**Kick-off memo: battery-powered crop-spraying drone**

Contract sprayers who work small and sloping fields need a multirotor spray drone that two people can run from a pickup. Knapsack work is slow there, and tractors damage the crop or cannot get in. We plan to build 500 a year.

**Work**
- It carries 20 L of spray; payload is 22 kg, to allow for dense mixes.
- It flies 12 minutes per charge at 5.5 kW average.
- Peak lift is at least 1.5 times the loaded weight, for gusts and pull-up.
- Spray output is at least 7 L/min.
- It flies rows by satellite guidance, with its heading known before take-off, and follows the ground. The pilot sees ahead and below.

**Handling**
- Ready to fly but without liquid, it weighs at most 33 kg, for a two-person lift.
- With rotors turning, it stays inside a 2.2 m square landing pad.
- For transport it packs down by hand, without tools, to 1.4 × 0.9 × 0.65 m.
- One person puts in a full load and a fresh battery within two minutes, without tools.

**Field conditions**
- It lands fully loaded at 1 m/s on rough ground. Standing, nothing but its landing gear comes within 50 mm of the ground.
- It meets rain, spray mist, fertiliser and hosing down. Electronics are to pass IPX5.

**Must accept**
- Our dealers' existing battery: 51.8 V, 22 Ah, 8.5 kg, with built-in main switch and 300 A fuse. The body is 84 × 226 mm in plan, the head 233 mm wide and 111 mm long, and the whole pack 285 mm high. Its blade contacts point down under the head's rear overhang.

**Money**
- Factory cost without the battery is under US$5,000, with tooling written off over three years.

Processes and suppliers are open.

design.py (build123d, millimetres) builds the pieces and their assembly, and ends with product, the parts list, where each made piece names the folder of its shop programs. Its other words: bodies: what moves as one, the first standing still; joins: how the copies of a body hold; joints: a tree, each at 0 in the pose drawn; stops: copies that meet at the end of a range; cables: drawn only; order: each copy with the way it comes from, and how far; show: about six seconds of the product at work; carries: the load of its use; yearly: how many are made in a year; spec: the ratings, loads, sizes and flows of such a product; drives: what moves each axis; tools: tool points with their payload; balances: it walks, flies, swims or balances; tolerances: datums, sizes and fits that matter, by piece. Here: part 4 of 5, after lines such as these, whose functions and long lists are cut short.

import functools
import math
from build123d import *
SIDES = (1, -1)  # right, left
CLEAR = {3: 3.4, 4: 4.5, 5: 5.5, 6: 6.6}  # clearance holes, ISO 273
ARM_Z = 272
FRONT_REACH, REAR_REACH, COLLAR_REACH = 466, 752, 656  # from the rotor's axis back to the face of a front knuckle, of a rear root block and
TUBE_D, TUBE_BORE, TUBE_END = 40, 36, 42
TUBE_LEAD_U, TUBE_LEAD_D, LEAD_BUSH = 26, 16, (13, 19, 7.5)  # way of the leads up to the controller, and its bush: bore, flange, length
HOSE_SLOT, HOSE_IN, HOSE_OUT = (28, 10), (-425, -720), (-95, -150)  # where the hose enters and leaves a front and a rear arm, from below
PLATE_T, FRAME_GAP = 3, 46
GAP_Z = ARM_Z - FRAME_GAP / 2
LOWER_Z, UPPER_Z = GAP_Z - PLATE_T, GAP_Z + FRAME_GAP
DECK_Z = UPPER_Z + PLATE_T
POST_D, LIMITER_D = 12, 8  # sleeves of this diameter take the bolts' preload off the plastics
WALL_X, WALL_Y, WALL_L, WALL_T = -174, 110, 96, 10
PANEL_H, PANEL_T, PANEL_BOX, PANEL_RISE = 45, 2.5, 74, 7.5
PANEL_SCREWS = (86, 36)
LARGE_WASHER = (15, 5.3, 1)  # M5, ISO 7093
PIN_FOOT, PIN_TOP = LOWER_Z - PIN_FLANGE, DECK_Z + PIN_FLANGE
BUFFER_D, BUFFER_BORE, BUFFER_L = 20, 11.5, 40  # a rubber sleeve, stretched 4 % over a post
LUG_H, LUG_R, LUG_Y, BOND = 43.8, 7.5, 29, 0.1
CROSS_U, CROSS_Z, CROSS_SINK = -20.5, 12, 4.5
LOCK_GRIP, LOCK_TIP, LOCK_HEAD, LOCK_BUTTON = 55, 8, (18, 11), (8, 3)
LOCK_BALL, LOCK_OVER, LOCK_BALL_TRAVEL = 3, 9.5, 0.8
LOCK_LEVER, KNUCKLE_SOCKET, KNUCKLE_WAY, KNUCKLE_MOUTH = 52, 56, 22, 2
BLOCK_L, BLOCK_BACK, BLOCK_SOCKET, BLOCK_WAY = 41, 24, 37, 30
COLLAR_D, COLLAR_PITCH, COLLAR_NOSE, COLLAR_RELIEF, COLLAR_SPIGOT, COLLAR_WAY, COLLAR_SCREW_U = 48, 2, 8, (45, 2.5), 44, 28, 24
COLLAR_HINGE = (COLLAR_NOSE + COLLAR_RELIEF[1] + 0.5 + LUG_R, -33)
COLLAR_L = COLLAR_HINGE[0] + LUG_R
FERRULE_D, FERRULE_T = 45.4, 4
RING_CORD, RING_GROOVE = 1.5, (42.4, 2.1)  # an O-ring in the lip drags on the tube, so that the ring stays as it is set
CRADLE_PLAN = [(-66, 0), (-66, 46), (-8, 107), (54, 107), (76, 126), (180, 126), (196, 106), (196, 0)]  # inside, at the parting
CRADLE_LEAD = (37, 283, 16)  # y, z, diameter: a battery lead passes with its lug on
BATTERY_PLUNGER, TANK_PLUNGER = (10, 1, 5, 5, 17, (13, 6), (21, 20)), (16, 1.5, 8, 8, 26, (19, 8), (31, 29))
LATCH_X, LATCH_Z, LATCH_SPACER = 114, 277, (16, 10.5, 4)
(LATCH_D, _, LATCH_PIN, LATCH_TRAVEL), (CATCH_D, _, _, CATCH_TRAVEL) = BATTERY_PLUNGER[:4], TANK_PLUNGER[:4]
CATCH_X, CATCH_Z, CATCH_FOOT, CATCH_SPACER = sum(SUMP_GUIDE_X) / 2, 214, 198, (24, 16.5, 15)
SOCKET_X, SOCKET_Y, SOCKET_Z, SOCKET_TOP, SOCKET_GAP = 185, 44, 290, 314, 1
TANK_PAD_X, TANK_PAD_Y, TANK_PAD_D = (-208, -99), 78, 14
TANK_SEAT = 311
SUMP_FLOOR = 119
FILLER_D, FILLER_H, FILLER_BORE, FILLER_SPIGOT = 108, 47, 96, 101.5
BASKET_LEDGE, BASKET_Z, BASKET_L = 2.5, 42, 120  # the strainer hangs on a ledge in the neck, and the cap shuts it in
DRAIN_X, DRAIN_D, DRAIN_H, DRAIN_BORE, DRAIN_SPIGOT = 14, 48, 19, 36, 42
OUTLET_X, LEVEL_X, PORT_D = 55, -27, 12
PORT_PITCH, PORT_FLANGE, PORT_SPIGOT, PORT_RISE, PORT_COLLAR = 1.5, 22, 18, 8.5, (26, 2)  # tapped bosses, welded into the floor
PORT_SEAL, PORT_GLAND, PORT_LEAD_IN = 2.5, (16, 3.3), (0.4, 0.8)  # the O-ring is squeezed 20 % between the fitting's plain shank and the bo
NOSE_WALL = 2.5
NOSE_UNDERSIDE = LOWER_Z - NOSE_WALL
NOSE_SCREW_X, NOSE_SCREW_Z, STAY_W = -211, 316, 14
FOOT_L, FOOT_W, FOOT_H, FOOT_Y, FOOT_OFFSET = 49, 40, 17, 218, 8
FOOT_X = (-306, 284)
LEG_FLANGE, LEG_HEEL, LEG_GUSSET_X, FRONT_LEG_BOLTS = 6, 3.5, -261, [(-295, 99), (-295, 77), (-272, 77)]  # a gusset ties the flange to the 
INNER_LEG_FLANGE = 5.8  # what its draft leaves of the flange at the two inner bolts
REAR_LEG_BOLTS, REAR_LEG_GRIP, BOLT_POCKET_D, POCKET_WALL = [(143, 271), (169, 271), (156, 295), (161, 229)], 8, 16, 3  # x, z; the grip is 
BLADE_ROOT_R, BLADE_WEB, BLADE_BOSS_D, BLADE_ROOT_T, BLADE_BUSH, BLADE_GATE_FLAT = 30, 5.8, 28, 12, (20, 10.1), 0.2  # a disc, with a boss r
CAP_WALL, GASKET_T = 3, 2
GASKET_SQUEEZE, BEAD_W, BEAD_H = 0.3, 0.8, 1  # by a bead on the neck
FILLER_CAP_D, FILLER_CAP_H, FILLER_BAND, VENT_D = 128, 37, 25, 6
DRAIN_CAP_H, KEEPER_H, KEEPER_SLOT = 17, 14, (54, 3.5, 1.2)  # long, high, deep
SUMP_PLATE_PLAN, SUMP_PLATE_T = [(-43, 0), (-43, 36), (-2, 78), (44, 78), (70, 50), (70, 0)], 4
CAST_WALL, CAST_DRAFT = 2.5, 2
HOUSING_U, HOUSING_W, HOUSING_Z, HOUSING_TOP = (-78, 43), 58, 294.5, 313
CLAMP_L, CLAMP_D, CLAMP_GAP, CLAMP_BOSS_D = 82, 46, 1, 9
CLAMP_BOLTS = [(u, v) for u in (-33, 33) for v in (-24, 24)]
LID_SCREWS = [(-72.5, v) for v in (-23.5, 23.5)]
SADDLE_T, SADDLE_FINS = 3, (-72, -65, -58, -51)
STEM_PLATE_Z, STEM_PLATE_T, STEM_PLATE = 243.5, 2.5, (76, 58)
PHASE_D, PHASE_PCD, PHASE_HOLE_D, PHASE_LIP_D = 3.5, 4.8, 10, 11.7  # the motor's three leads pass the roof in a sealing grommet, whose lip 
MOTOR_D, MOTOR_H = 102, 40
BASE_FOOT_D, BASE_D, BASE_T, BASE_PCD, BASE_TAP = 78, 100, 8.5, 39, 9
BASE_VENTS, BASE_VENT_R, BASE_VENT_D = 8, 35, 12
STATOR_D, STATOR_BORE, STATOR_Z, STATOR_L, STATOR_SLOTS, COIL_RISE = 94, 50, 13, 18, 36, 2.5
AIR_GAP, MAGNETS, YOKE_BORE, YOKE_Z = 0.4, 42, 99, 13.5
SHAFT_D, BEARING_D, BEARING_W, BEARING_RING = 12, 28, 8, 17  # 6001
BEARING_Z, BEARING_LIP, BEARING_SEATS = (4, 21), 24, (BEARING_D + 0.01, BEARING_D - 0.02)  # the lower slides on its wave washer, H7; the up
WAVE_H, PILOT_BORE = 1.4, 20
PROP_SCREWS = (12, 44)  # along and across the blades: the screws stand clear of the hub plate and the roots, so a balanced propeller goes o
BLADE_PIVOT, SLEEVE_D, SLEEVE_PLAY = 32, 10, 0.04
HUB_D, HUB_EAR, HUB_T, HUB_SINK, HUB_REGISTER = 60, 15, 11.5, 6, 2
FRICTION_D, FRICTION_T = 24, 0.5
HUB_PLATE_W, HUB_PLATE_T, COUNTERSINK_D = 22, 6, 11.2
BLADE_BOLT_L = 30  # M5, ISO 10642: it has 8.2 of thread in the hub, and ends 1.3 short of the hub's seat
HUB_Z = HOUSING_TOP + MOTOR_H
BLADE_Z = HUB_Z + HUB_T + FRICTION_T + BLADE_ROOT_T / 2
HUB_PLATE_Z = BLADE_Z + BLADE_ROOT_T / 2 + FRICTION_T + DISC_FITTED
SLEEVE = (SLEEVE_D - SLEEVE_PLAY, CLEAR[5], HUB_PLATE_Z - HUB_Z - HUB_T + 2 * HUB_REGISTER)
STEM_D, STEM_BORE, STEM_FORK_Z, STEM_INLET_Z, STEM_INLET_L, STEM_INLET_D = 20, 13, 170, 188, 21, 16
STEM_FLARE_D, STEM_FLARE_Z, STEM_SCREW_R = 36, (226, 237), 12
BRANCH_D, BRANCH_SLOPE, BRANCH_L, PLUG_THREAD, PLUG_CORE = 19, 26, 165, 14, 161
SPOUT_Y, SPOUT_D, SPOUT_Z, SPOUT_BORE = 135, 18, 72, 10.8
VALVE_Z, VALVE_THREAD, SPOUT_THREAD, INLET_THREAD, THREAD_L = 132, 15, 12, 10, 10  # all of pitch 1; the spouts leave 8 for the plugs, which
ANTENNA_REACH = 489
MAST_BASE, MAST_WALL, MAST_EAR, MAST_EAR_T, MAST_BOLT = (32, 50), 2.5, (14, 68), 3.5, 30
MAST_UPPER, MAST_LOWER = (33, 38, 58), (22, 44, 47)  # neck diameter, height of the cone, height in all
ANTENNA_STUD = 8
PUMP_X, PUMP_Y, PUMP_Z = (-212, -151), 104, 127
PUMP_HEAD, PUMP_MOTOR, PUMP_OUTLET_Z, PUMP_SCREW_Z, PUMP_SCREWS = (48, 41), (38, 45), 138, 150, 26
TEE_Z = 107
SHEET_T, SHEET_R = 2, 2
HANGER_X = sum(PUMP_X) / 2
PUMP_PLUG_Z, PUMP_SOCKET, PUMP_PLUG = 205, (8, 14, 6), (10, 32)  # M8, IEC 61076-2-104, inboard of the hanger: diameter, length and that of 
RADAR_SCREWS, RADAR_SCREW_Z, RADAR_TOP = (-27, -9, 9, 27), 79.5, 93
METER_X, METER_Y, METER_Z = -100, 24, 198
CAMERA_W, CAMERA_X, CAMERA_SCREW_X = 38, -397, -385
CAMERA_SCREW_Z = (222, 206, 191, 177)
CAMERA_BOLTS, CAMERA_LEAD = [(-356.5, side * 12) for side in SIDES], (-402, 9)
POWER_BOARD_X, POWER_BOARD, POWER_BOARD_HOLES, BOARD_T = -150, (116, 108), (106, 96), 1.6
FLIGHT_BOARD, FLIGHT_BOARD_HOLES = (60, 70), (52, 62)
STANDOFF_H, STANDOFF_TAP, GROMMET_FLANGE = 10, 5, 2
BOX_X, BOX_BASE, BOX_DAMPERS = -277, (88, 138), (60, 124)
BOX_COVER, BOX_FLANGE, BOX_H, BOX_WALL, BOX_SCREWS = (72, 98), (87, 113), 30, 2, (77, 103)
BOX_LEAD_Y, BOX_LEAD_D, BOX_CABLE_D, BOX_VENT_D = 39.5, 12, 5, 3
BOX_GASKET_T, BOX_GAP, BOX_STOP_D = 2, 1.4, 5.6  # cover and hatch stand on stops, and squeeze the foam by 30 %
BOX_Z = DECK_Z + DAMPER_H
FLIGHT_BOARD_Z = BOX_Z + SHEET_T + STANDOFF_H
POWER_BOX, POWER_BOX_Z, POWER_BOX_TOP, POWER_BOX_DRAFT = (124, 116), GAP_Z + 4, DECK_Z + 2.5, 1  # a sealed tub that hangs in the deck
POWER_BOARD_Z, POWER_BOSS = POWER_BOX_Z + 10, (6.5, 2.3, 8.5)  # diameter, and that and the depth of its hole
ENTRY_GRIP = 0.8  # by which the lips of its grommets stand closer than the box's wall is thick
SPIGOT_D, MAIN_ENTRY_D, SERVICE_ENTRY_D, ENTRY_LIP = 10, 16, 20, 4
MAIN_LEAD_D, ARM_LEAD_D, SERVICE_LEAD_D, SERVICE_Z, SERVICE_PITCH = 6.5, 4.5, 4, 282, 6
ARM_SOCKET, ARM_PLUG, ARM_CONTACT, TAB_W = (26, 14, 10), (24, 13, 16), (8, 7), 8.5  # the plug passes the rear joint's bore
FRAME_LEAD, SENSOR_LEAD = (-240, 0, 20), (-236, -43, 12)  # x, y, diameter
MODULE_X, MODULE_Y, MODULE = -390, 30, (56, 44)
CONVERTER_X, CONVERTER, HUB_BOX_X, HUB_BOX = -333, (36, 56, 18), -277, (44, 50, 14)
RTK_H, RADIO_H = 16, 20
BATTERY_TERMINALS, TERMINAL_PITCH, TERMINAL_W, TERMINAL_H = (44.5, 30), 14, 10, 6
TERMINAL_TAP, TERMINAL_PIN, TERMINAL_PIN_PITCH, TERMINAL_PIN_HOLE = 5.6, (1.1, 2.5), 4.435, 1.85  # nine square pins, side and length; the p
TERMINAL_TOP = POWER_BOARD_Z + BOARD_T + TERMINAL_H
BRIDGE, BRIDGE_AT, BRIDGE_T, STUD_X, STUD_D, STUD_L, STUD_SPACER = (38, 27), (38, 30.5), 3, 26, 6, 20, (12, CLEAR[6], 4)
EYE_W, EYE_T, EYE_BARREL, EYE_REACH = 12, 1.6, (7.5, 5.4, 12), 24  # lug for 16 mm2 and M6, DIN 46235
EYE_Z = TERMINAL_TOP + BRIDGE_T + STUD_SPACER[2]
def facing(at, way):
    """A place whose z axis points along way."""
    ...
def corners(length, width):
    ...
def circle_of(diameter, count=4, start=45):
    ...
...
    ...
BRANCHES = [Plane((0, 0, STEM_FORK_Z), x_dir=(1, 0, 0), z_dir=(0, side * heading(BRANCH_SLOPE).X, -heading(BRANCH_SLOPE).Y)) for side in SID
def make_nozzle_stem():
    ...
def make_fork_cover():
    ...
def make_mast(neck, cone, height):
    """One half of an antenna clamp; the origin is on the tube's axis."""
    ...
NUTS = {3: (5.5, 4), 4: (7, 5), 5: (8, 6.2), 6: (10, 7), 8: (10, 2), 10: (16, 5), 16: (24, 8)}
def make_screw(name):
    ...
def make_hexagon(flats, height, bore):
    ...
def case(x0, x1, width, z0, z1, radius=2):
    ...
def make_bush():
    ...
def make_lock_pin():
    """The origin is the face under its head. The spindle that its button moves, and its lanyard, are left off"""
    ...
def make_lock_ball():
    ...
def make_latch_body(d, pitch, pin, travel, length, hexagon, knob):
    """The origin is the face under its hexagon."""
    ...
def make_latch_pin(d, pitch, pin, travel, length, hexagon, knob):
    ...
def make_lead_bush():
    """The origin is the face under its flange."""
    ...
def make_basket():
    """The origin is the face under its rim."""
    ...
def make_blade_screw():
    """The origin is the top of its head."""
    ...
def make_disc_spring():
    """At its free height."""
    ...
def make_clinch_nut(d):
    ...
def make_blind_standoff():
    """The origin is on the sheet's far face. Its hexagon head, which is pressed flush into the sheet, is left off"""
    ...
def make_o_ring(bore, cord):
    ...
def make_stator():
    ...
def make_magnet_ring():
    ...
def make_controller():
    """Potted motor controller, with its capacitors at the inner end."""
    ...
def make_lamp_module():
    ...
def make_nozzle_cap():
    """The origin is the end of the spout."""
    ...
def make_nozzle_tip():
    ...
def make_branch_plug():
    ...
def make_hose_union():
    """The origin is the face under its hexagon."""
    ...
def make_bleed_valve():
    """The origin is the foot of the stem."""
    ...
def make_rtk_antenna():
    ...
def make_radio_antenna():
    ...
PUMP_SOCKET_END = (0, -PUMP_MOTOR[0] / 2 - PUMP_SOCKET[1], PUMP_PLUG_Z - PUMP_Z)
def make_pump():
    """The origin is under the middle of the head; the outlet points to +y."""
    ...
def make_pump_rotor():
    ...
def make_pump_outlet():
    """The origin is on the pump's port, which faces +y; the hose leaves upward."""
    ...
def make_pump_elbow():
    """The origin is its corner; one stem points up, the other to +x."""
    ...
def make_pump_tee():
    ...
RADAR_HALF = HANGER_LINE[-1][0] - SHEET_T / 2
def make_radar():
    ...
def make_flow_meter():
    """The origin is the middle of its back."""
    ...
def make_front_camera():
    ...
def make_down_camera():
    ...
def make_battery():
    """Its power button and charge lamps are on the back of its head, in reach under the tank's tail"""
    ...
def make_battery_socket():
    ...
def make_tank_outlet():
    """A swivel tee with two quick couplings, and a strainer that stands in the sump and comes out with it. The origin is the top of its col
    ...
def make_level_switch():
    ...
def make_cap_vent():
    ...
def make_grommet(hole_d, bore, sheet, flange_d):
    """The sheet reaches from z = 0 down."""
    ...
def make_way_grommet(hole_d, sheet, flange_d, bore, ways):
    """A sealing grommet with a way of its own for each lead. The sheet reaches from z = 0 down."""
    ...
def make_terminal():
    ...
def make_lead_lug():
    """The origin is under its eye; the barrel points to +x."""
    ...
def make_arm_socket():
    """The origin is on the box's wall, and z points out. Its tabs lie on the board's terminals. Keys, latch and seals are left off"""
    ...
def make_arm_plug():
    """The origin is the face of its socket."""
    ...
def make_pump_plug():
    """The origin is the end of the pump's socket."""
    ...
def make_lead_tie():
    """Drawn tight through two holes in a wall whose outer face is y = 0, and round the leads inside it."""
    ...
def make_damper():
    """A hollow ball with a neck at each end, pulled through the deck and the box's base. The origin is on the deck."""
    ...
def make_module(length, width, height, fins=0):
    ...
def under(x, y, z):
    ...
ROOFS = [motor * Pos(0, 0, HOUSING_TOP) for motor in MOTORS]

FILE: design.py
SEATS = [prop * Pos(0, 0, HUB_Z) for prop in PROPS]
PIVOTS = [prop * Rot(0, 0, turn) * Pos(BLADE_PIVOT, 0, BLADE_Z) for prop in PROPS for turn in (0, 180)]
LENSES = [motor * Location((TUBE_END, 0, ARM_Z), (0, 90, 0)) for motor in MOTORS]
SPOUTS = [stem * Pos(0, side * SPOUT_Y, SPOUT_Z) for stem in STEMS for side in SIDES]
WALLS = [Location((WALL_X, side * (WALL_Y - WALL_T / 2), ARM_Z), (-90 * side, 0, 0)) for side in SIDES]
FLIPS = (Location(), Rot(180, 0, 0))
BUSHES = [place * Pos(*at) * flip * Pos(0, 0, LUG_H / 2) for places, pins in ((ROOTS[:2], KNUCKLE_PINS), (COLLARS, [COLLAR_HINGE])) for place in places for flip in FLIPS for at in pins]
PLATE_PINS = LOCKS + HINGES + ROOT_PINS
LOCK_PINS = [Pos(x, y, PIN_TOP) for x, y in LOCKS]
LOCK_BALLS = [pin * Pos(end * (LOCK_OVER - LOCK_BALL) / 2, 0, -LOCK_GRIP - LOCK_BALL / 2) for pin in LOCK_PINS for end in SIDES]
ROOT_TUBE_END, REAR_TUBE_START = -COLLAR_REACH - FERRULE_T, COLLAR_L - COLLAR_REACH
FRONT_LEG_SEATS = [under(x, y, LOWER_Z - (INNER_LEG_FLANGE if k % 3 else LEG_FLANGE)) for k, (x, y) in enumerate(LEG_BOLTS)]
REAR_LEG_SEATS = [facing((x, side * LEG_BOLT_Y[z], z), (0, -side, 0)) for side in SIDES for x, z in REAR_LEG_BOLTS]
REAR_LEG_POCKETS = [seat * under(0, 0, -REAR_LEG_GRIP) for seat in REAR_LEG_SEATS]
POWER_BOX_AT = Pos(POWER_BOARD_X, 0, 0)
BRIDGES = [Pos(POWER_BOARD_X + BRIDGE_AT[0], side * BRIDGE_AT[1], TERMINAL_TOP + BRIDGE_T / 2) * flip * Pos(0, 0, -BRIDGE_T / 2) for side, flip in zip(SIDES, FLIPS)]
STUDS = [Pos(POWER_BOARD_X + STUD_X, side * CRADLE_LEAD[0]) for side in SIDES]
ARM_PLUGS = [POWER_BOX_AT * entry * Pos(0, 0, ARM_SOCKET[2]) for entry in ARM_ENTRIES]
PUMP_PLUGS = [pump * facing(PUMP_SOCKET_END, (0, -1, 0)) for pump in PUMPS]
POWER_POSTS, FLIGHT_POSTS = ([(middle + x, y) for x, y in corners(*holes)] for middle, holes in ((POWER_BOARD_X, POWER_BOARD_HOLES), (BOX_X, FLIGHT_BOARD_HOLES)))
COVER_SCREWS = [(BOX_X + x, y) for x, y in corners(*BOX_SCREWS)]
PUMP_OUTLETS = [pump * Pos(0, PUMP_HEAD[0] / 2 + 4, PUMP_OUTLET_Z - PUMP_Z) for pump in PUMPS]
METER_BRACKET = Location((METER_X, 0, 0), (0, 0, -90))
SUMP_UNDERSIDE = SUMP_FLOOR - SUMP_PLATE_T
FILLER_CAP = Location(FILLER.offset(FILLER_H + GASKET_T - GASKET_SQUEEZE + CAP_WALL - FILLER_CAP_H))
DRAIN_END = SUMP_FLOOR - DRAIN_H + GASKET_SQUEEZE
# All screws are stainless. A machine screw without a self-locking nut gets thread lock, or a nylon patch where it passes through plastics.
SCREWS = {"Front leg bolt": "ISO4762 M5x70", "Rear leg bolt": "ISO7380 M5x20", "Wall screw, thread lock": "ISO7380 M4x12", "Frame bolt": "ISO4762 M5x60", "Panel screw": "ISO7380 M3x8",
          "Cross bolt": "ISO4762 M4x55", "Pin screw, thread lock": "ISO7380 M5x12", "Nose screw, nylon patch": "ISO7380 M4x8", "Bracket screw": "ISO7380 M4x8", "Camera bracket screw": "ISO7380 M4x10", "Collar screw": "ISO7380 M4x6",
          "Camera screw": "ISO7380 M3x6", "Pump screw": "ISO7380 M4x8", "Hatch screw": "ISO7380 M3x12", "Power board screw": "TAPPING 2.9x9.5 A2", "Terminal screw": "ISO7380 M5x8",
          "Sensor screw": "ISO7380 M3x8", "Socket screw": "TAPPING 4.2x16 A2", "Board screw": "ISO7380 M3x6", "Cover screw": "ISO7380 M3x8", "Motor screw, thread lock": "ISO7380 M4x8", "Shaft screw, thread lock": "ISO7380 M5x12",
          "Hub screw, thread lock": "ISO4762 M4x12", "Clamp screw, nylon patch": "ISO4762 M4x60", "Lid screw": "ISO7380 M3x8", "Stem screw": "TAPPING 3.5x9.5 A2", "Mast bolt": "ISO4762 M3x14"}


def copies(piece, places):
    return [place * piece for place in places]


def screws(name, places):
    return copies(make_screw(SCREWS[name]), places)


if __name__ == "__main__":
    assembly = Compound(children=[
        Pos(0, 0, LOWER_Z) * make_frame_plate(False),  # Lower frame plate-1
        Pos(0, 0, UPPER_Z) * make_frame_plate(True),  # Upper frame plate-1
        *copies(make_clinch_nut(4), [Pos(x, y, GAP_Z) for x, y in BRACKET_NUTS] + [screw * under(0, 0, -NOSE_WALL - SHEET_T) for screw in NOSE_SCREWS]),  # Clinch nut M4
        *copies(make_clinch_nut(3), [under(x, y, UPPER_Z) for x, y in HATCH_NUTS] + [under(x, y, BOX_Z) for x, y in COVER_SCREWS]),  # Clinch nut M3
        POWER_BOX_AT * make_power_box(),  # Power box-1
        Pos(POWER_BOARD_X, 0, POWER_BOX_TOP) * make_hatch_gasket(),  # Hatch gasket-1
        Pos(POWER_BOARD_X, 0, POWER_BOX_TOP + BOX_GAP) * make_hatch(),  # Deck hatch-1
        *screws("Hatch screw", [Pos(x, y, POWER_BOX_TOP + BOX_GAP + SHEET_T) for x, y in HATCH_NUTS]),  # Hatch screw
        *copies(make_way_grommet(SERVICE_ENTRY_D, BOX_WALL - ENTRY_GRIP, SERVICE_ENTRY_D + ENTRY_LIP, SERVICE_LEAD_D, [(0, n * SERVICE_PITCH) for n in (-1, 0, 1)]), [POWER_BOX_AT * entry * Pos(0, 0, -ENTRY_GRIP / 2) for entry in SERVICE_ENTRIES]),  # Entry grommet
        *copies(make_grommet(MAIN_ENTRY_D, MAIN_LEAD_D, BOX_WALL - ENTRY_GRIP, MAIN_ENTRY_D + ENTRY_LIP), [POWER_BOX_AT * entry * Pos(0, 0, -ENTRY_GRIP / 2) for entry in MAIN_ENTRIES]),  # Main lead grommet
        Location() * make_cradle(),  # Cradle-1
        *copies(make_lead_tie(), LEAD_TIES),  # Lead tie
        LATCH * make_latch_body(*BATTERY_PLUNGER),  # Battery latch body-1
        LATCH * make_latch_pin(*BATTERY_PLUNGER),  # Battery latch pin-1
        facing((LATCH_X, CRADLE_PLAN[4][1] + on_wall(LATCH_Z - 5), LATCH_Z), (0, -1, 0)) * make_hexagon(*NUTS[LATCH_D], LATCH_D),  # Latch nut-1
        LATCH * FLIPS[1] * make_ring(*LATCH_SPACER),  # Latch spacer-1
        CATCH * make_latch_body(*TANK_PLUNGER),  # Tank latch body-1
        CATCH * make_latch_pin(*TANK_PLUNGER),  # Tank latch pin-1
        facing((CATCH_X, CRADLE_PLAN[2][1] + on_wall(CATCH_Z + 10), CATCH_Z), (0, -1, 0)) * make_hexagon(*NUTS[CATCH_D], CATCH_D),  # Tank latch nut-1
        CATCH * FLIPS[1] * make_ring(*CATCH_SPACER),  # Tank latch spacer-1
        *copies(make_post(), [Pos(x, y, GAP_Z) for x, y in POSTS]),  # Frame post
        *copies(make_ring(BUFFER_D, BUFFER_BORE, BUFFER_L), [Pos(x, y, ARM_Z - BUFFER_L / 2) for x, y in POSTS[:4]]),  # Post buffer
        *copies(make_leg_block(), [Pos(0, 0, GAP_Z), under(0, 0, UPPER_Z)]),  # Leg block
        *copies(make_side_wall(), WALLS),  # Side wall
        *copies(make_side_panel(), [wall * Pos(0, 0, WALL_T) for wall in WALLS]),  # Side panel
        *screws("Panel screw", [wall * Pos(x, y, WALL_T + PANEL_T) for wall in WALLS for x, y in corners(*PANEL_SCREWS)]),  # Panel screw
        *screws("Wall screw, thread lock", [Pos(x, y, DECK_Z + (SHEET_T if x == NOSE_SCREW_X else 0)) for x, y in WALL_SCREWS] + [under(x, y, LOWER_Z) for x, y in WALL_SCREWS]),  # Wall screw, thread lock
        *copies(make_ring(LIMITER_D, CLEAR[5], FRAME_GAP), [Pos(x, y, GAP_Z) for x, y in CRADLE_BOLTS]),  # Cradle limiter
        *screws("Frame bolt", [Pos(x, y, DECK_Z) for x, y in CRADLE_BOLTS + POSTS]),  # Frame bolt
        *copies(make_hexagon(*NUTS[5], 5), [under(x, y, LOWER_Z) for x, y in CRADLE_BOLTS + POSTS]),  # Frame nut
        *copies(peg(0, 0, TANK_PAD_D, 0, TANK_SEAT - DECK_Z, 5), [Pos(x, side * TANK_PAD_Y, DECK_Z) for x in TANK_PAD_X for side in SIDES]),  # Tank pad
        Location() * make_front_leg(1),  # Front right leg-1
        Location() * make_front_leg(-1),  # Front left leg-1
        Location() * make_rear_leg(1),  # Rear right leg-1
        Location() * make_rear_leg(-1),  # Rear left leg-1
        *copies(make_ring(LIMITER_D, CLEAR[5], LEG_FLANGE), [seat * FLIPS[1] for seat in FRONT_LEG_SEATS[::3]]),  # Front leg limiter
        *copies(make_ring(LIMITER_D, CLEAR[5], INNER_LEG_FLANGE), [seat * FLIPS[1] for k, seat in enumerate(FRONT_LEG_SEATS) if k % 3]),  # Inner leg limiter
        *copies(make_ring(LIMITER_D, CLEAR[5], REAR_LEG_GRIP), [seat * FLIPS[1] for seat in REAR_LEG_SEATS]),  # Rear leg limiter
        *copies(make_ring(*LARGE_WASHER), FRONT_LEG_SEATS + REAR_LEG_SEATS + REAR_LEG_POCKETS),  # Leg washer
        *screws("Front leg bolt", [Pos(x, y, DECK_Z) for x, y in LEG_BOLTS]),  # Front leg bolt
        *screws("Rear leg bolt", [seat * Pos(0, 0, LARGE_WASHER[2]) for seat in REAR_LEG_SEATS]),  # Rear leg bolt
        *copies(make_hexagon(*NUTS[5], 5), [seat * Pos(0, 0, LARGE_WASHER[2]) for seat in FRONT_LEG_SEATS + REAR_LEG_POCKETS]),  # Leg nut
        *copies(make_foot(), [Location((x, side * FOOT_Y, 0), (0, 0, 180 * (x < 0))) for x in FOOT_X for side in SIDES]),  # Foot
        *copies(make_knuckle(), ROOTS[:2]),  # Arm knuckle
        *copies(make_root_block(), ROOTS[2:]),  # Root block
        *copies(make_collar(), UNIONS),  # Arm collar
        *copies(make_ferrule(), UNIONS),  # Root ferrule
        *copies(make_lock_ring(), UNIONS),  # Arm lock ring
        *copies(make_o_ring(TUBE_D, RING_CORD), [union * Pos(0, 0, RING_SEAL_Z) for union in UNIONS]),  # Drag ring
        *copies(make_bush(), BUSHES),  # Hinge bush
        *copies(make_hinge_pin(), [Pos(x, y, PIN_FOOT + 0.2) for x, y in HINGES + ROOT_PINS]),  # Hinge pin
        *copies(make_ring(10, 5.3, 1), [under(x, y, PIN_FOOT) for x, y in HINGES + ROOT_PINS]),  # Pin washer
        *screws("Pin screw, thread lock", [under(x, y, PIN_FOOT - 1) for x, y in HINGES + ROOT_PINS]),  # Pin screw, thread lock
        *copies(make_lock_pin(), LOCK_PINS),  # Arm lock pin
        *copies(make_lock_ball(), LOCK_BALLS),  # Arm lock ball
        *copies(make_plate_bush(), [under(x, y, LOWER_Z) for x, y in PLATE_PINS] + [Pos(x, y, DECK_Z) for x, y in PLATE_PINS]),  # Plate bush
        *screws("Collar screw", [collar * facing((u, side * TUBE_D / 2, 0), (0, side, 0)) for u in (COLLAR_L + COLLAR_SCREW_U, -FERRULE_T - COLLAR_SCREW_U) for collar in COLLARS for side in SIDES]),  # Collar screw
        *screws("Cross bolt", [root * facing((CROSS_U, LUG_Y + LUG_R - CROSS_SINK, z), (0, 1, 0)) for root in ROOTS for z in (-CROSS_Z, CROSS_Z)]),  # Cross bolt
        *copies(make_tube(-FRONT_REACH - KNUCKLE_SOCKET, TUBE_END, (HOSE_IN[0], HOSE_OUT[0]), socket=KNUCKLE_SOCKET, lead=TUBE_LEAD_U), [motor * Pos(0, 0, ARM_Z) for motor in MOTORS[:2]]),  # Front arm tube
        *copies(make_tube(REAR_TUBE_START, TUBE_END, HOSE_OUT[1:], spigot=REAR_TUBE_START + COLLAR_SCREW_U, lead=TUBE_LEAD_U, antenna=-ANTENNA_REACH), [motor * Pos(0, 0, ARM_Z) for motor in MOTORS[2:]]),  # Rear arm tube
        *copies(make_tube(-REAR_REACH - BLOCK_SOCKET, ROOT_TUBE_END, HOSE_IN[1:], socket=BLOCK_SOCKET, spigot=ROOT_TUBE_END - COLLAR_SCREW_U), [motor * Pos(0, 0, ARM_Z) for motor in MOTORS[2:]]),  # Rear root tube
        *copies(make_lead_bush(), [motor * Pos(TUBE_LEAD_U, 0, HOUSING_Z) for motor in MOTORS]),  # Lead bush
        *copies(make_saddle(), MOTORS),  # Motor saddle
        *copies(make_clamp_cap(), MOTORS),  # Clamp cap
        *copies(make_controller_housing(), MOTORS),  # Controller housing
        *copies(make_way_grommet(PHASE_HOLE_D, CAST_WALL, PHASE_LIP_D, PHASE_D, circle_of(PHASE_PCD, 3, 0)), [roof * Pos(-BASE_VENT_R, 0) for roof in ROOFS]),  # Phase grommet
        *copies(make_controller(), [motor * Pos(0, 0, HOUSING_Z) for motor in MOTORS]),  # Motor controller
        *screws("Clamp screw, nylon patch", [motor * under(u, v, STEM_PLATE_Z) for motor in MOTORS for u, v in CLAMP_BOLTS]),  # Clamp screw, nylon patch
        *screws("Lid screw", [motor * under(u, v, HOUSING_Z - SADDLE_T) for motor in MOTORS for u, v in LID_SCREWS]),  # Lid screw
        *copies(make_lamp_lens(), LENSES),  # Lamp lens
        *copies(make_lamp_module(), [lens * Pos(0, 0, 1) for lens in LENSES]),  # Arm lamp
        *copies(make_motor_base(), ROOFS),  # Motor base
        *screws("Motor screw, thread lock", [roof * under(u, v, -CAST_WALL) for roof in ROOFS for u, v in circle_of(BASE_PCD)]),  # Motor screw, thread lock
        *copies(make_stator(), [roof * Pos(0, 0, STATOR_Z) for roof in ROOFS]),  # Motor stator
        *copies(make_ring(BEARING_D, BEARING_RING + 0.2, BEARING_W), [roof * Pos(0, 0, z) for roof in ROOFS for z in BEARING_Z]),  # Bearing outer ring
        *copies(make_ring(BEARING_RING + 0.1, SHAFT_D, BEARING_W), [roof * Pos(0, 0, z) for roof in ROOFS for z in BEARING_Z]),  # Bearing inner ring
        *copies(make_ring(*SPACER), [roof * Pos(0, 0, BEARING_Z[0] + BEARING_W) for roof in ROOFS]),  # Bearing spacer
        *copies(make_ring(27.6, 23, WAVE_H), [roof * Pos(0, 0, BEARING_Z[0] - WAVE_H) for roof in ROOFS]),  # Wave washer
        *copies(make_ring(*LARGE_WASHER), [roof * under(0, 0, BEARING_Z[0]) for roof in ROOFS]),  # Shaft washer
        *screws("Shaft screw, thread lock", [roof * under(0, 0, BEARING_Z[0] - LARGE_WASHER[2]) for roof in ROOFS]),  # Shaft screw, thread lock
        *copies(make_motor_shaft(), [seat * Pos(0, 0, -SHAFT_L) for seat in SEATS]),  # Motor shaft
        *copies(make_motor_bell(), SEATS),  # Motor bell
        *copies(make_magnet_ring(), [seat * Pos(0, 0, YOKE_Z - MOTOR_H) for seat in SEATS]),  # Motor magnet ring
        *copies(make_propeller_hub(), SEATS),  # Propeller hub
        *screws("Hub screw, thread lock", [seat * Pos(x, y, HUB_T - HUB_SINK) for seat in SEATS for x, y in corners(*PROP_SCREWS)]),  # Hub screw, thread lock
        *copies(make_hub_plate(), [prop * Pos(0, 0, HUB_PLATE_Z) for prop in PROPS]),  # Hub plate
        *copies(make_ring(FRICTION_D, SLEEVE_D + 0.2, FRICTION_T), [pivot * flip * Pos(0, 0, BLADE_ROOT_T / 2) for pivot in PIVOTS for flip in FLIPS]),  # Friction washer
        *copies(make_ring(*SLEEVE), [pivot * Pos(0, 0, HUB_Z + HUB_T - HUB_REGISTER - BLADE_Z) for pivot in PIVOTS]),  # Blade sleeve
        *copies(make_disc_spring(), [pivot * Pos(0, 0, BLADE_ROOT_T / 2 + FRICTION_T) for pivot in PIVOTS]),  # Blade spring
        *copies(make_blade_screw(), [pivot * Pos(0, 0, HUB_PLATE_Z + HUB_PLATE_T - BLADE_Z) for pivot in PIVOTS]),  # Blade bolt, thread lock
        *copies(make_ring(*BLADE_BUSH, BLADE_ROOT_T), [pivot * Pos(0, 0, -BLADE_ROOT_T / 2) for pivot in PIVOTS]),  # Blade bush
        *copies(make_blade(1), [pivot for k, pivot in enumerate(PIVOTS) if HANDS[k // 2] > 0]),  # Propeller blade CCW
        *copies(make_blade(-1), [pivot for k, pivot in enumerate(PIVOTS) if HANDS[k // 2] < 0]),  # Propeller blade CW
        *copies(make_stem_plate(0), [MOTORS[0] * Pos(0, 0, STEM_PLATE_Z), MOTORS[1] * under(0, 0, CAP_FOOT)]),  # Front stem plate
        *copies(make_stem_plate(2), [MOTORS[2] * Pos(0, 0, STEM_PLATE_Z), MOTORS[3] * under(0, 0, CAP_FOOT)]),  # Rear stem plate
        *copies(make_nozzle_stem(), STEMS),  # Nozzle stem
        *copies(make_fork_cover(), STEMS),  # Fork cover
        *screws("Stem screw", [stem * Pos(end * STEM_SCREW_R, 0, CAP_FOOT) for stem in STEMS for end in SIDES]),  # Stem screw
        *copies(make_branch_plug(), [stem * Location(branch.offset(BRANCH_L)) for stem in STEMS for branch in BRANCHES]),  # Branch plug
        *copies(make_bleed_valve(), [stem * Pos(0, 0, VALVE_Z) for stem in STEMS]),  # Bleed valve
        *copies(make_hose_union(), [stem * facing((STEM_INLET_L, 0, STEM_INLET_Z), (1, 0, 0)) for stem in STEMS]),  # Hose union
        *copies(make_nozzle_cap(), SPOUTS),  # Nozzle cap
        *copies(make_nozzle_tip(), SPOUTS),  # Nozzle tip
        *copies(make_mast(*MAST_UPPER), MASTS),  # Upper antenna clamp
        *copies(make_mast(*MAST_LOWER), [mast * FLIPS[1] for mast in MASTS]),  # Lower antenna clamp
        *copies(make_rtk_antenna(), [mast * Pos(0, 0, MAST_UPPER[2]) for mast in MASTS]),  # RTK antenna
        *copies(make_radio_antenna(), [mast * under(0, 0, -MAST_LOWER[2]) for mast in MASTS]),  # Radio antenna
        *copies(make_hexagon(*NUTS[ANTENNA_STUD], ANTENNA_STUD), [mast * flip * under(0, 0, size[2] - MAST_WALL) for mast in MASTS for flip, size in zip(FLIPS, (MAST_UPPER, MAST_LOWER))]),  # Antenna nut
        *screws("Mast bolt", [mast * Pos(0, side * MAST_BOLT, CLAMP_GAP / 2 + MAST_EAR_T) for mast in MASTS for side in SIDES]),  # Mast bolt
        *copies(make_hexagon(*NUTS[3], 3), [mast * under(0, side * MAST_BOLT, -CLAMP_GAP / 2 - MAST_EAR_T) for mast in MASTS for side in SIDES]),  # Mast nut
        *copies(make_pump_hanger(), HANGERS),  # Pump hanger
        *copies(make_pump(), PUMPS),  # Pump
        *copies(make_pump_rotor(), PUMPS),  # Pump rotor
        *copies(make_pump_plug(), PUMP_PLUGS),  # Pump plug
        *screws("Pump screw", [pump * facing((end * PUMP_SCREWS / 2, -PUMP_HEAD[0] / 2 - SHEET_T, PUMP_SCREW_Z - PUMP_Z), (0, -1, 0)) for pump in PUMPS for end in SIDES]),  # Pump screw

        *copies(make_pump_outlet(), PUMP_OUTLETS),  # Pump outlet
        *copies(make_pump_elbow(), [Location((x, side * PUMP_Y, TEE_Z), (0, 0, 180 * (x > HANGER_X))) for x in PUMP_X for side in SIDES]),  # Pump elbow
        *copies(make_pump_tee(), [hanger * Pos(0, PUMP_Y, TEE_Z) for hanger in HANGERS]),  # Pump tee
        Pos(HANGER_X, 0, 0) * make_radar(),  # Height radar-1
        METER_BRACKET * make_meter_bracket(),  # Flow meter bracket-1
        *copies(make_flow_meter(), [Pos(METER_X, side * METER_Y, METER_Z) for side in SIDES]),  # Flow meter
        *screws("Sensor screw", [hanger * facing((x, RADAR_HALF + SHEET_T, RADAR_SCREW_Z), (0, 1, 0)) for hanger in HANGERS for x in RADAR_SCREWS] + [METER_BRACKET * facing((x, SHEET_T, z), (0, 1, 0)) for x, z in METER_SCREWS]),  # Sensor screw
        *screws("Bracket screw", [under(x, y, LOWER_Z - SHEET_T) for x, y in BRACKET_NUTS[:6]]),  # Bracket screw
        Location() * make_nose(),  # Nose cover-1
        *copies(make_nose_stay(), NOSE_STAYS),  # Nose stay
        *screws("Nose screw, nylon patch", NOSE_SCREWS),  # Nose screw, nylon patch
        *screws("Camera bracket screw", [under(x, y, NOSE_UNDERSIDE - SHEET_T) for x, y in CAMERA_BOLTS]),  # Camera bracket screw
        Location() * make_camera_bracket(),  # Camera bracket-1
        Location() * make_front_camera(),  # Forward camera-1
        Location() * make_down_camera(),  # Downward camera-1
        *screws("Camera screw", [facing((CAMERA_SCREW_X, side * (CAMERA_W / 2 + SHEET_T), z), (0, side, 0)) for side in SIDES for z in CAMERA_SCREW_Z]),  # Camera screw
        Pos(POWER_BOARD_X, 0, POWER_BOARD_Z) * make_power_board(),  # Power board-1
        Pos(BOX_X, 0, FLIGHT_BOARD_Z) * make_flight_board(),  # Flight controller board-1
        *screws("Power board screw", [Pos(x, y, POWER_BOARD_Z + BOARD_T) for x, y in POWER_POSTS]),  # Power board screw
        *copies(make_terminal(), [Pos(POWER_BOARD_X + x, y, TERMINAL_TOP - TERMINAL_H) for x, y in TERMINALS]),  # Board terminal
        *screws("Terminal screw", [Pos(POWER_BOARD_X + x, y, TERMINAL_TOP + BRIDGE_T) for x, y in TERMINALS]),  # Terminal screw
        *copies(make_bridge(), BRIDGES),  # Pole bridge
        *copies(rod((0, 0, 0), (0, 0, STUD_L), STUD_D), [stud * Pos(0, 0, TERMINAL_TOP) for stud in STUDS]),  # Pole stud
        *copies(make_ring(*STUD_SPACER), [stud * Pos(0, 0, TERMINAL_TOP + BRIDGE_T) for stud in STUDS]),  # Pole spacer
        *copies(make_lead_lug(), [stud * Pos(0, 0, EYE_Z) for stud in STUDS]),  # Battery lead lug
        *copies(make_hexagon(*NUTS[STUD_D], STUD_D), [stud * Pos(0, 0, EYE_Z + EYE_T) for stud in STUDS]),  # Pole nut
        *copies(make_arm_socket(), [POWER_BOX_AT * entry for entry in ARM_ENTRIES]),  # Arm socket
        *copies(make_arm_plug(), ARM_PLUGS),  # Arm plug
        *copies(make_blind_standoff(), [Pos(x, y, BOX_Z) for x, y in FLIGHT_POSTS]),  # Blind standoff
        *screws("Board screw", [Pos(x, y, FLIGHT_BOARD_Z + BOARD_T) for x, y in FLIGHT_POSTS]),  # Board screw
        *copies(rod((0, 0, 0), (0, 0, 0.4), 10), [Pos(BOX_X, 0, BOX_Z + SHEET_T), Pos(POWER_BOARD_X, 0, POWER_BOX_Z + BOX_WALL)]),  # Box vent
        Pos(BOX_X, 0, BOX_Z) * make_box_base(),  # Electronics box base-1
        Pos(BOX_X, 0, BOX_Z + SHEET_T) * make_box_gasket(),  # Electronics box gasket-1
        Pos(BOX_X, 0, BOX_Z + SHEET_T + BOX_GAP) * make_box_cover(),  # Electronics box cover-1
        *screws("Cover screw", [Pos(x, y, BOX_Z + SHEET_T + BOX_GAP + BOX_WALL + 0.5) for x, y in COVER_SCREWS]),  # Cover screw
        *copies(make_damper(), [Pos(x, y, DECK_Z) for x, y in DAMPERS]),  # Box damper
        *copies(make_grommet(BOX_LEAD_D, BOX_CABLE_D, SHEET_T, 16), [Pos(BOX_X, side * BOX_LEAD_Y, BOX_Z + SHEET_T) for side in SIDES]),  # Box grommet
        Pos(*FRAME_LEAD[:2], GAP_Z) * make_grommet(FRAME_LEAD[2], 15, PLATE_T, 23),  # Frame grommet-1
        Pos(*SENSOR_LEAD[:2], GAP_Z) * make_grommet(SENSOR_LEAD[2], 6.5, PLATE_T, 14.5),  # Plate grommet-1
        Pos(CAMERA_LEAD[0], 0, GAP_Z) * make_grommet(CAMERA_LEAD[1], 4, PLATE_T, 10.5),  # Camera grommet-1
        Pos(MODULE_X, MODULE_Y, GAP_Z) * make_module(*MODULE, RTK_H),  # RTK receiver-1
        Pos(MODULE_X, -MODULE_Y, GAP_Z) * make_module(*MODULE, RADIO_H, 7),  # Radio link-1
        Pos(CONVERTER_X, 0, GAP_Z) * make_module(*CONVERTER, 9),  # Power converter-1
        Pos(HUB_BOX_X, 0, GAP_Z) * make_module(*HUB_BOX),  # Bus hub-1
        Location() * make_battery_socket(),  # Battery socket-1
        *screws("Socket screw", [Pos(SOCKET_X, side * SOCKET_Y, SOCKET_Z + 4) for side in SIDES]),  # Socket screw
        Location() * case(SOCKET_X + 10, SOCKET_X + 22, 60, 299, 313, 3),  # Tail lamp-1
        Location() * make_battery(),  # Battery-1
        Location() * make_tank(),  # Tank-1
        Location(FILLER) * make_neck(*FILLER_NECK),  # Filler neck-1
        under(DRAIN_X, 0, SUMP_FLOOR) * make_neck(*DRAIN_NECK),  # Drain neck-1
        FILLER_CAP * make_filler_cap(),  # Filler cap-1
        FILLER_CAP * Pos(0, 0, FILLER_CAP_H) * make_cap_vent(),  # Cap vent-1
        Location(FILLER.offset(FILLER_H - GASKET_SQUEEZE)) * make_gasket(FILLER_D, FILLER_BORE),  # Filler gasket-1
        Location(FILLER.offset(BASKET_Z)) * make_basket(),  # Filler strainer-1
        Location(FILLER) * make_cap_keeper(),  # Cap keeper ring-1
        Pos(0, 0, SUMP_UNDERSIDE) * make_sump_plate(),  # Sump plate-1
        under(DRAIN_X, 0, DRAIN_END - GASKET_T - CAP_WALL + DRAIN_CAP_H) * make_drain_cap(),  # Drain cap-1
        under(DRAIN_X, 0, DRAIN_END) * make_gasket(DRAIN_D, DRAIN_BORE),  # Drain gasket-1
        Pos(OUTLET_X, 0, SUMP_UNDERSIDE) * make_tank_outlet(),  # Tank outlet-1
        Pos(LEVEL_X, 0, SUMP_UNDERSIDE) * make_level_switch(),  # Level switch-1
        *copies(make_o_ring(PORT_D, PORT_SEAL), [Pos(x, 0, SUMP_UNDERSIDE + PORT_GLAND[1] / 2) for x in (OUTLET_X, LEVEL_X)]),  # Port seal
        *copies(make_port_boss(), [Pos(x, 0, SUMP_FLOOR) for x in (OUTLET_X, LEVEL_X)]),  # Port boss
    ])


BLACK, GREY, ANODISED, POWDER_COAT = "#2b2c2e plastic", "#3c3d40 plastic", "#2e2f31 anodised", "#2e2f31 paint"
STEEL, BLACK_STEEL = "stainless steel", "blackened stainless steel"
NYLON, ALLOY, PLATE, SHEET, DIECAST = "PA6-GF30", "aluminium 7075-T6", "aluminium 6061-T6", "aluminium 5052-H32", "aluminium A380"
ARM_NAMES = ["front right", "front left", "rear right", "rear left"]
UPWARD, DOWNWARD = [0, 0, 1], [0, 0, -1]


def thread(male, d, pitch, start, end):
    return {"male": male, "d": d, "pitch": pitch, "from": list(start), "to": list(end)}


def tapped(d, mouths, way, depth):
    return [thread(False, d, PITCH[d], mouth, Vector(mouth) + Vector(way) * depth) for mouth in mouths]


def made(name, material, finish, **more):
    return {name: {"folder": name.lower().replace(" ", "_"), "material": material, "finish": finish, **more}}


def bought(name, sold_as, material, finish, grams, **more):
    return {name: {"bought": sold_as, "material": material, "finish": finish, "grams": grams, **more}}


MOTOR = "frameless outrunner motor 94 x 18, 36 slots, 42 poles, 100 rpm/V, 51.8 V, 4 kW, sensorless"
PUMP = "diaphragm pump with brushless motor and driver, 51.8 V 35 W, 2 L/min at 4 bar, FKM valves"
NOZZLE = "flat fan spray nozzle 110-025, 1 L/min at 3 bar, with winged holder, 50 mesh filter, 0.7 bar anti-drip valve and FKM seal, M12 x 1"
CONNECTOR = "two-pole power connector 60 V 100 A, keyed and latching, IP67: panel socket with screw tabs, and plug for 10 AWG"
WIDE_WASHER = "large washer ISO 7093 M5, 15 x 1, stainless"
LOCK_PIN = "ball lock pin 8 x 55, button head, with lanyard, stainless, 28 kN double shear"
PLUNGER, LARGE_PLUNGER = "index plunger M10x1, pin 5, travel 5, no rest position, stainless, 5 to 14 N", "index plunger M16x1.5, pin 8, travel 8, no rest position, stainless, 10 to 30 N"
LATCH_THREADS, CATCH_THREADS = ([thread(True, d, pitch, (0, 0, -1), (0, 0, -length))] for d, pitch, _, _, length, *_ in (BATTERY_PLUNGER, TANK_PLUNGER))
VALVE_THREADS, NOZZLE_THREADS, PLUG_THREADS, UNION_THREADS = ([thread(True, d, 1, (0, 0, 0), (0, 0, way * (THREAD_L - 2)))] for d, way in ((VALVE_THREAD, 1), (SPOUT_THREAD, 1), (PLUG_THREAD, -1), (INLET_THREAD, -1)))
STUD_THREADS = [thread(True, ANTENNA_STUD, 0.75, (0, 0, 0), (0, 0, -MAST_WALL - 6))]
PORT_THREADS = [thread(True, PORT_D, PORT_PITCH, (0, 0, PORT_GLAND[1]), (0, 0, SUMP_PLATE_T + PORT_RISE))]
BOSS_THREADS = [thread(False, PORT_D, PORT_PITCH, (0, 0, PORT_GLAND[1] - SUMP_PLATE_T), (0, 0, PORT_RISE))]
CAMERA_THREADS = [sum((tapped(3, [(CAMERA_SCREW_X, side * CAMERA_W / 2, z) for z in heights], (0, -side, 0), 6) for side in SIDES), []) for heights in (CAMERA_SCREW_Z[:2], CAMERA_SCREW_Z[2:])]
PIECES = {
    **made("Lower frame plate", PLATE, ANODISED), **made("Upper frame plate", PLATE, ANODISED), **made("Deck hatch", SHEET, ANODISED),
    **made("Power box", "PC-ABS", BLACK), **made("Pole bridge", "copper", "tin"), **made("Hatch gasket", "foam", "black rubber"),
    **made("Cradle", NYLON, GREY), **made("Frame post", "aluminium 6061-T6", ANODISED),
    **made("Side wall", "aluminium 6061-T6", ANODISED), **made("Side panel", NYLON, GREY), **made("Front right leg", NYLON, GREY), **made("Front left leg", NYLON, GREY),
    **made("Rear right leg", NYLON, GREY), **made("Rear left leg", NYLON, GREY), **made("Foot", "rubber EPDM", "black rubber"),
    **made("Arm knuckle", ALLOY, ANODISED), **made("Root block", ALLOY, ANODISED), **made("Root ferrule", ALLOY, ANODISED), **made("Leg block", "aluminium 6061-T6", ANODISED),
    **made("Arm collar", ALLOY, ANODISED, threads=[thread(True, COLLAR_D, COLLAR_PITCH, (0, 0, 0), (0, 0, COLLAR_NOSE))]),
    **made("Arm lock ring", ALLOY, ANODISED, threads=[thread(False, COLLAR_D, COLLAR_PITCH, (0, 0, RING_MOUTH), (0, 0, 0))]), **made("Hinge pin", "stainless steel 420", STEEL),
    **made("Plate bush", "stainless steel 420", STEEL), **made("Blade bush", "brass C360", "brass"), **made("Port boss", "HDPE", "#e6e6e6 plastic", threads=BOSS_THREADS),
    **made("Motor saddle", DIECAST, POWDER_COAT), **made("Clamp cap", DIECAST, POWDER_COAT), **made("Controller housing", DIECAST, POWDER_COAT), **made("Lamp lens", "PC", "clear"),
    **made("Motor base", "aluminium 6061-T6", ANODISED), **made("Motor bell", "aluminium 6061-T6", ANODISED), **made("Motor shaft", "stainless steel 420", STEEL), **made("Bearing spacer", "stainless steel 303", STEEL),
    **made("Propeller hub", ALLOY, ANODISED), **made("Hub plate", ALLOY, ANODISED), **made("Blade sleeve", "stainless steel 303", STEEL),
    **made("Propeller blade CCW", NYLON, BLACK), **made("Propeller blade CW", NYLON, BLACK),
    **made("Front stem plate", SHEET, ANODISED), **made("Rear stem plate", SHEET, ANODISED), **made("Nozzle stem", NYLON, GREY), **made("Fork cover", NYLON, GREY),
    **made("Upper antenna clamp", NYLON, GREY), **made("Lower antenna clamp", NYLON, GREY), **made("Pump hanger", SHEET, ANODISED), **made("Flow meter bracket", SHEET, ANODISED),
    **made("Nose cover", "ASA", "#3b9be3 plastic"), **made("Nose stay", SHEET, ANODISED), **made("Camera bracket", SHEET, ANODISED),
    **made("Power board", "FR4", "green"), **made("Flight controller board", "FR4", "green"),
    **made("Electronics box base", SHEET, ANODISED), **made("Electronics box gasket", "foam", "black rubber"), **made("Electronics box cover", "PC-ABS", BLACK),
    **made("Tank", "HDPE", "#e6e6e6 plastic"), **made("Filler neck", "HDPE", "#e6e6e6 plastic"), **made("Drain neck", "HDPE", "#e6e6e6 plastic"),
    **made("Filler cap", "PP", "#e6e6e6 plastic"), **made("Cap keeper ring", "PP", "#808284 plastic"),
    **made("Drain cap", "PP", "#6a6c6e plastic"), **made("Sump plate", "PP", GREY), **made("Filler gasket", "rubber FKM", "black rubber"), **made("Drain gasket", "rubber FKM", "black rubber"),
    **{name: {"bought": size, "finish": BLACK_STEEL if size.startswith("ISO4762") or name == "Collar screw" else STEEL} for name, size in SCREWS.items()},
    **{name: {"bought": size, "finish": STEEL} for name, size in {"Frame nut": "ISO7040 M5", "Leg nut": "ISO7040 M5", "Mast nut": "ISO10511 M3", "Pole nut": "ISO7040 M6", "Pole stud": "STUD M6x20", "Pin washer": "ISO7089 M5",
                                                                  "Clinch nut M4": "CLINCH M4", "Clinch nut M3": "CLINCH M3", "Latch nut": "ISO4035 M10x1", "Tank latch nut": "ISO4035 M16x1.5", "Blade bolt, thread lock": f"ISO10642 M5x{BLADE_BOLT_L}"}.items()},
    **{f"Bearing {ring} ring": {"bought": "BEARING 6001"} for ring in ("outer", "inner")}, "Port seal": {"bought": "ORING 12x2.5", "material": "rubber FKM", "finish": "black rubber"},
    "Drag ring": {"bought": "ORING 40x1.5", "material": "rubber EPDM", "finish": "black rubber"},
    **bought("Arm lock pin", LOCK_PIN, "stainless steel 17-4PH", BLACK_STEEL, 34), **bought("Arm lock ball", LOCK_PIN, "stainless steel 420", STEEL, 0.11),
    **bought("Battery latch body", PLUNGER, "stainless steel 303", STEEL, 12, threads=LATCH_THREADS), **bought("Battery latch pin", PLUNGER, "steel pin with a PA6 knob", BLACK, 10),
    **bought("Tank latch body", LARGE_PLUNGER, "stainless steel 303", STEEL, 45, threads=CATCH_THREADS), **bought("Tank latch pin", LARGE_PLUNGER, "steel pin with a PA6 knob", BLACK, 35),
    **bought("Latch spacer", "spacer ring 16 x 10.5 x 4, aluminium", "aluminium", ANODISED, 1.2), **bought("Tank latch spacer", "spacer ring 24 x 16.5 x 15, aluminium", "aluminium", ANODISED, 9.7),
    **bought("Cradle limiter", "compression limiter 8 x 5.5 x 46, knurled, aluminium", "aluminium", "aluminium", 3.3),
    **bought("Front leg limiter", "compression limiter 8 x 5.5 x 6, knurled, aluminium", "aluminium", "aluminium", 0.43),
    **bought("Inner leg limiter", "compression limiter 8 x 5.5 x 5.8, knurled, aluminium", "aluminium", "aluminium", 0.42),
    **bought("Rear leg limiter", "compression limiter 8 x 5.5 x 8, knurled, aluminium", "aluminium", "aluminium", 0.57),
    **bought("Post buffer", "rubber sleeve 20 x 11.5 x 40, 60 Shore A", "rubber EPDM", "black rubber", 9), **bought("Lead bush", "open cable bush for a 16 hole, way 13, 7.5 long", "rubber EPDM", "black rubber", 0.7),
    **bought("Front arm tube", "carbon fibre tube 40 x 36, cut, drilled and slotted to order, 564 long", "carbon fibre", GREY, 207),
    **bought("Rear arm tube", "carbon fibre tube 40 x 36, cut, drilled and slotted to order, 672 long", "carbon fibre", GREY, 247),
    **bought("Rear root tube", "carbon fibre tube 40 x 36, cut, drilled and slotted to order, 129 long", "carbon fibre", GREY, 46),
    **bought("Hinge bush", "flanged composite bush 8 x 10 x 9.5, flange 15", "steel with bronze and PTFE", "bright steel", 2.8),
    **bought("Tank pad", "self-adhesive rubber foot 14 x 13", "rubber EPDM", "black rubber", 2),
    **bought("Motor stator", MOTOR, "copper on silicon steel", "copper", 520), **bought("Motor magnet ring", MOTOR, "steel and NdFeB", POWDER_COAT, 165),
    **bought("Motor controller", "potted FOC motor controller 14S 60 V, 80 A, 120 A peak, CAN", "aluminium and epoxy", BLACK, 105),
    **bought("Arm lamp", "LED navigation lamp module 12 V 2 W", "aluminium", "white plastic", 7), **bought("Tail lamp", "sealed LED tail lamp 12 V 1 W, self-adhesive", "PC", "#d8d8d8 plastic", 12),
    **bought("Wave washer", "wave spring washer for bearing 6001, 27.6 x 23 x 0.3, 40 N", "spring steel", "bright steel", 0.43, flexible=True),
    **bought("Shaft washer", WIDE_WASHER, "stainless steel 304", STEEL, 1.2), **bought("Leg washer", WIDE_WASHER, "stainless steel 304", STEEL, 1.2),
    **bought("Friction washer", "acetal shim washer 10.2 x 24 x 0.5", "acetal (POM)", "dark grey plastic", 0.26),
    **bought("Blade spring", "disc spring DIN 2093 C, 20 x 10.2 x 0.5, 250 N, stainless", "stainless spring steel 301", STEEL, 0.9, flexible=True),
    **bought("Branch plug", "screw plug M14 x 1 with FKM seal, hexagon socket 5, stainless", "stainless steel 316", STEEL, 10, threads=PLUG_THREADS),
    **bought("Hose union", "push-in fitting M10 x 1 with FKM seal, 8 mm hose, straight, 10 bar", "acetal (POM)", BLACK, 2, threads=UNION_THREADS),
    **bought("Bleed valve", "winged air bleed valve with FKM seal, M15 x 1, 10 bar", "PP", GREY, 14, threads=VALVE_THREADS),
    **bought("Nozzle cap", NOZZLE, "acetal (POM)", "#3b8fd6 plastic", 9, threads=NOZZLE_THREADS), **bought("Nozzle tip", NOZZLE, "acetal (POM)", "#27564a plastic", 2),
    **bought("RTK antenna", "helix GNSS antenna L1/L2, stud M8 x 0.75", "ASA", GREY, 22, threads=STUD_THREADS), **bought("Radio antenna", "whip antenna 2.4 GHz, stud M8 x 0.75", "TPE", GREY, 14, threads=STUD_THREADS),
    **bought("Antenna nut", "panel nut M8 x 0.75, 10 across flats", "brass", "nickel", 0.6, threads=[thread(False, ANTENNA_STUD, 0.75, (0, 0, 0), (0, 0, NUTS[ANTENNA_STUD][1]))]),
    **bought("Pump", PUMP, "PP, steel and copper", BLACK, 225, threads=[*tapped(4, [(end * PUMP_SCREWS / 2, -PUMP_HEAD[0] / 2, PUMP_SCREW_Z - PUMP_Z) for end in SIDES], (0, 1, 0), 9),
                                                                        thread(False, 10, 1, (0, PUMP_HEAD[0] / 2 + 4, PUMP_OUTLET_Z - PUMP_Z), (0, PUMP_HEAD[0] / 2 - 6, PUMP_OUTLET_Z - PUMP_Z)),
                                                                        thread(True, PUMP_SOCKET[0], 1, PUMP_SOCKET_END, Vector(PUMP_SOCKET_END) + Vector(0, PUMP_SOCKET[2], 0))]),
    **bought("Pump plug", "moulded M8 plug, four poles, straight, 60 V 4 A, IP67", "TPU and brass", BLACK, 4, threads=[thread(False, PUMP_SOCKET[0], 1, (0, 0, -PUMP_SOCKET[2]), (0, 0, 0))]),
    **bought("Pump rotor", PUMP, "steel and NdFeB", STEEL, 75),
    **bought("Pump outlet", "push-in elbow M10 x 1 with FKM seal, 8 mm hose, swivelling, 10 bar, stainless", "stainless steel 316", STEEL, 19, threads=[thread(True, 10, 1, (0, 0, 0), (0, -8, 0))]),
    **bought("Pump elbow", "plug-in stem elbow 8 mm, stainless", "stainless steel 316", STEEL, 12), **bought("Pump tee", "push-in tee 8 - 10 - 8 with FKM seals", "acetal (POM)", BLACK, 8),
    **bought("Height radar", "terrain-following radar 24 GHz, 12 V 3 W, CAN, IP67", "PC and aluminium", BLACK, 160, threads=sum((tapped(3, [(x, side * RADAR_HALF, RADAR_SCREW_Z) for x in RADAR_SCREWS], (0, -side, 0), 8) for side in SIDES), [])),
    **bought("Flow meter", "turbine flow meter 0.3 to 6 L/min, 5 V, push-in ports for 10 mm hose", "acetal (POM)", BLACK, 35, threads=tapped(3, [(0, end * 10, 0) for end in SIDES], (-1, 0, 0), 8)),
    **bought("Forward camera", "sealed FPV camera 12 V 2 W, IP67", "aluminium", BLACK, 55, threads=CAMERA_THREADS[0]), **bought("Downward camera", "sealed downward camera 12 V 2 W, IP67", "aluminium", BLACK, 45, threads=CAMERA_THREADS[1]),
    **bought("Blind standoff", "self-clinching standoff M3 x 12, blind, stainless", "stainless steel 303", STEEL, 1.1, threads=tapped(3, [(0, 0, SHEET_T + STANDOFF_H)], DOWNWARD, STANDOFF_TAP)),
    **bought("Box damper", "hollow ball damper 14 x 10 for flight controllers, necks 7, 0.2 N/mm", "silicone", "black rubber", 0.8),
    **bought("Entry grommet", "slit three-way sealing grommet for a 20 mm hole and 4 mm cables, 1.2 to 2 mm panel, IP66", "rubber EPDM", "black rubber", 2.3, flexible=True),
    **bought("Main lead grommet", "slit sealing grommet for a 16 mm hole and a 5 to 7 mm cable, 1.2 to 2 mm panel, IP66", "rubber EPDM", "black rubber", 1.5, flexible=True),
    **bought("Board terminal", "solder terminal 10 x 10 x 6 with blind M5 thread, nine pins, 85 A", "brass", "tin", 4.5, threads=tapped(5, [(0, 0, TERMINAL_H)], DOWNWARD, TERMINAL_TAP)),
    **bought("Pole spacer", "spacer ring 12 x 6.6 x 4, tinned copper", "copper", "tin", 2.8), **bought("Battery lead lug", "bare ring terminal 16 mm2, M6", "copper", "tin", 4.9),
    **bought("Arm socket", CONNECTOR, "PA6-GF30 and copper", BLACK, 18), **bought("Arm plug", CONNECTOR, "PA6-GF30 and copper", BLACK, 11),
    **bought("Box grommet", "sealing grommet for a 12 mm hole and a 5 mm cable, 2 mm panel, IP67", "rubber EPDM", "black rubber", 1.1, flexible=True),
    **bought("Phase grommet", "three-way sealing grommet for a 10 mm hole and 3.5 mm leads, 2.5 mm panel, IP67", "silicone", "black rubber", 0.5, flexible=True),
    **bought("Box vent", "self-adhesive pressure vent 10, ePTFE on a polyester back, IP67", "PET", "white plastic", 0.05),
    **bought("Plate grommet", "narrow-lipped grommet 12 x 6.5 x 3, lip 14.5", "rubber EPDM", "black rubber", 0.9, flexible=True),
    **bought("Camera grommet", "narrow-lipped grommet 9 x 4 x 3, lip 10.5, split", "rubber EPDM", "black rubber", 0.5, flexible=True),
    **bought("Frame grommet", "narrow-lipped grommet 20 x 15 x 3, lip 23", "rubber EPDM", "black rubber", 1.6, flexible=True),
    **bought("Lead tie", "cable tie for outdoor use, 3.6 wide, cut off", "PA6", GREY, 0.25, flexible=True),
    **bought("RTK receiver", "dual-antenna RTK receiver with compass, 5 V 2 W, CAN, IP67", "aluminium", BLACK, 55), **bought("Radio link", "control and video radio 2.4 GHz, 12 V 8 W, IP67", "aluminium", BLACK, 75),
    **bought("Power converter", "potted DC-DC converter 75 V in, 12 V 5 A and 5 V 3 A out", "aluminium and epoxy", BLACK, 60), **bought("Bus hub", "CAN and sensor hub, 16 ports, 12 V, IP67", "PC-ABS", BLACK, 35),
    **bought("Battery socket", "anti-spark blade battery socket 60 V 300 A, floating contacts", "PA6-GF30 and copper", BLACK, 70),
    **bought("Battery", "plug-in lithium-ion battery 14S 51.8 V 22 Ah, 1140 Wh, with power button and solid-state main switch, protection board, thermistor and 300 A fuse", "PC-ABS case, pouch cells", "#5c5f63 plastic", 8500),
    **bought("Tank outlet", "swivel outlet tee M12 x 1.5 with 50 mesh strainer and two quick couplings for 10 mm hose that shut on both sides", "PP", BLACK, 16, threads=PORT_THREADS),
    **bought("Level switch", "capacitive level switch 5 V, M12 x 1.5", "PP", BLACK, 10, threads=PORT_THREADS),
    **bought("Filler strainer", "basket strainer 50 mesh for a 96 mm filler, 120 deep", "PP", BLACK, 26),
    **bought("Cap vent", "snap-in breather valve 6, 10 L/min, shut to liquid", "silicone", "#e6e6e6 plastic", 0.5),
}


def nth(name, k, each=1):
    """The copies of a piece that belong to the k-th place, counted from 0, which has each of them."""
    return [f"{name}-{k * each + i + 1}" for i in range(each)]


def one(name, k=0):
    return nth(name, k)[0]


def of_arm(k, **counts):
    return [copy for name, each in counts.items() for copy in nth(name, k, each)]


def tube(k):
    return one("Front arm tube" if k < 2 else "Rear arm tube", k % 2)


def root(k):
    return one("Arm knuckle", k) if k < 2 else one("Arm collar", k - 2)


def hinge_bushes(k):
    each = 2 * len(KNUCKLE_PINS)
    return nth("Hinge bush", k, each) if k < 2 else nth("Hinge bush", each + k - 2, 2)


def leg_limiters(k):
    return nth("Front leg limiter", k) + nth("Inner leg limiter", k, 2)


def stem_plate(k):
    return one("Front stem plate" if k < 2 else "Rear stem plate", k % 2)


def blades(k):
    return nth("Propeller blade CCW" if HANDS[k] > 0 else "Propeller blade CW", k // 2, 2)


ON_ARM = {"Lead bush": 1, "Hose union": 1, "Motor saddle": 1, "Clamp cap": 1, "Controller housing": 1, "Phase grommet": 1, "Motor controller": 1, "Clamp screw, nylon patch": 4, "Lid screw": 2, "Lamp lens": 1, "Arm lamp": 1, "Motor base": 1,
          "Motor screw, thread lock": 4, "Motor stator": 1, "Bearing outer ring": 2, "Wave washer": 1, "Nozzle stem": 1, "Fork cover": 1, "Stem screw": 2, "Branch plug": 2, "Bleed valve": 1, "Nozzle cap": 2, "Nozzle tip": 2}
ON_REAR_ARM = {"Collar screw": 2, "Upper antenna clamp": 1, "Lower antenna clamp": 1, "RTK antenna": 1, "Radio antenna": 1, "Antenna nut": 2, "Mast bolt": 2, "Mast nut": 2}
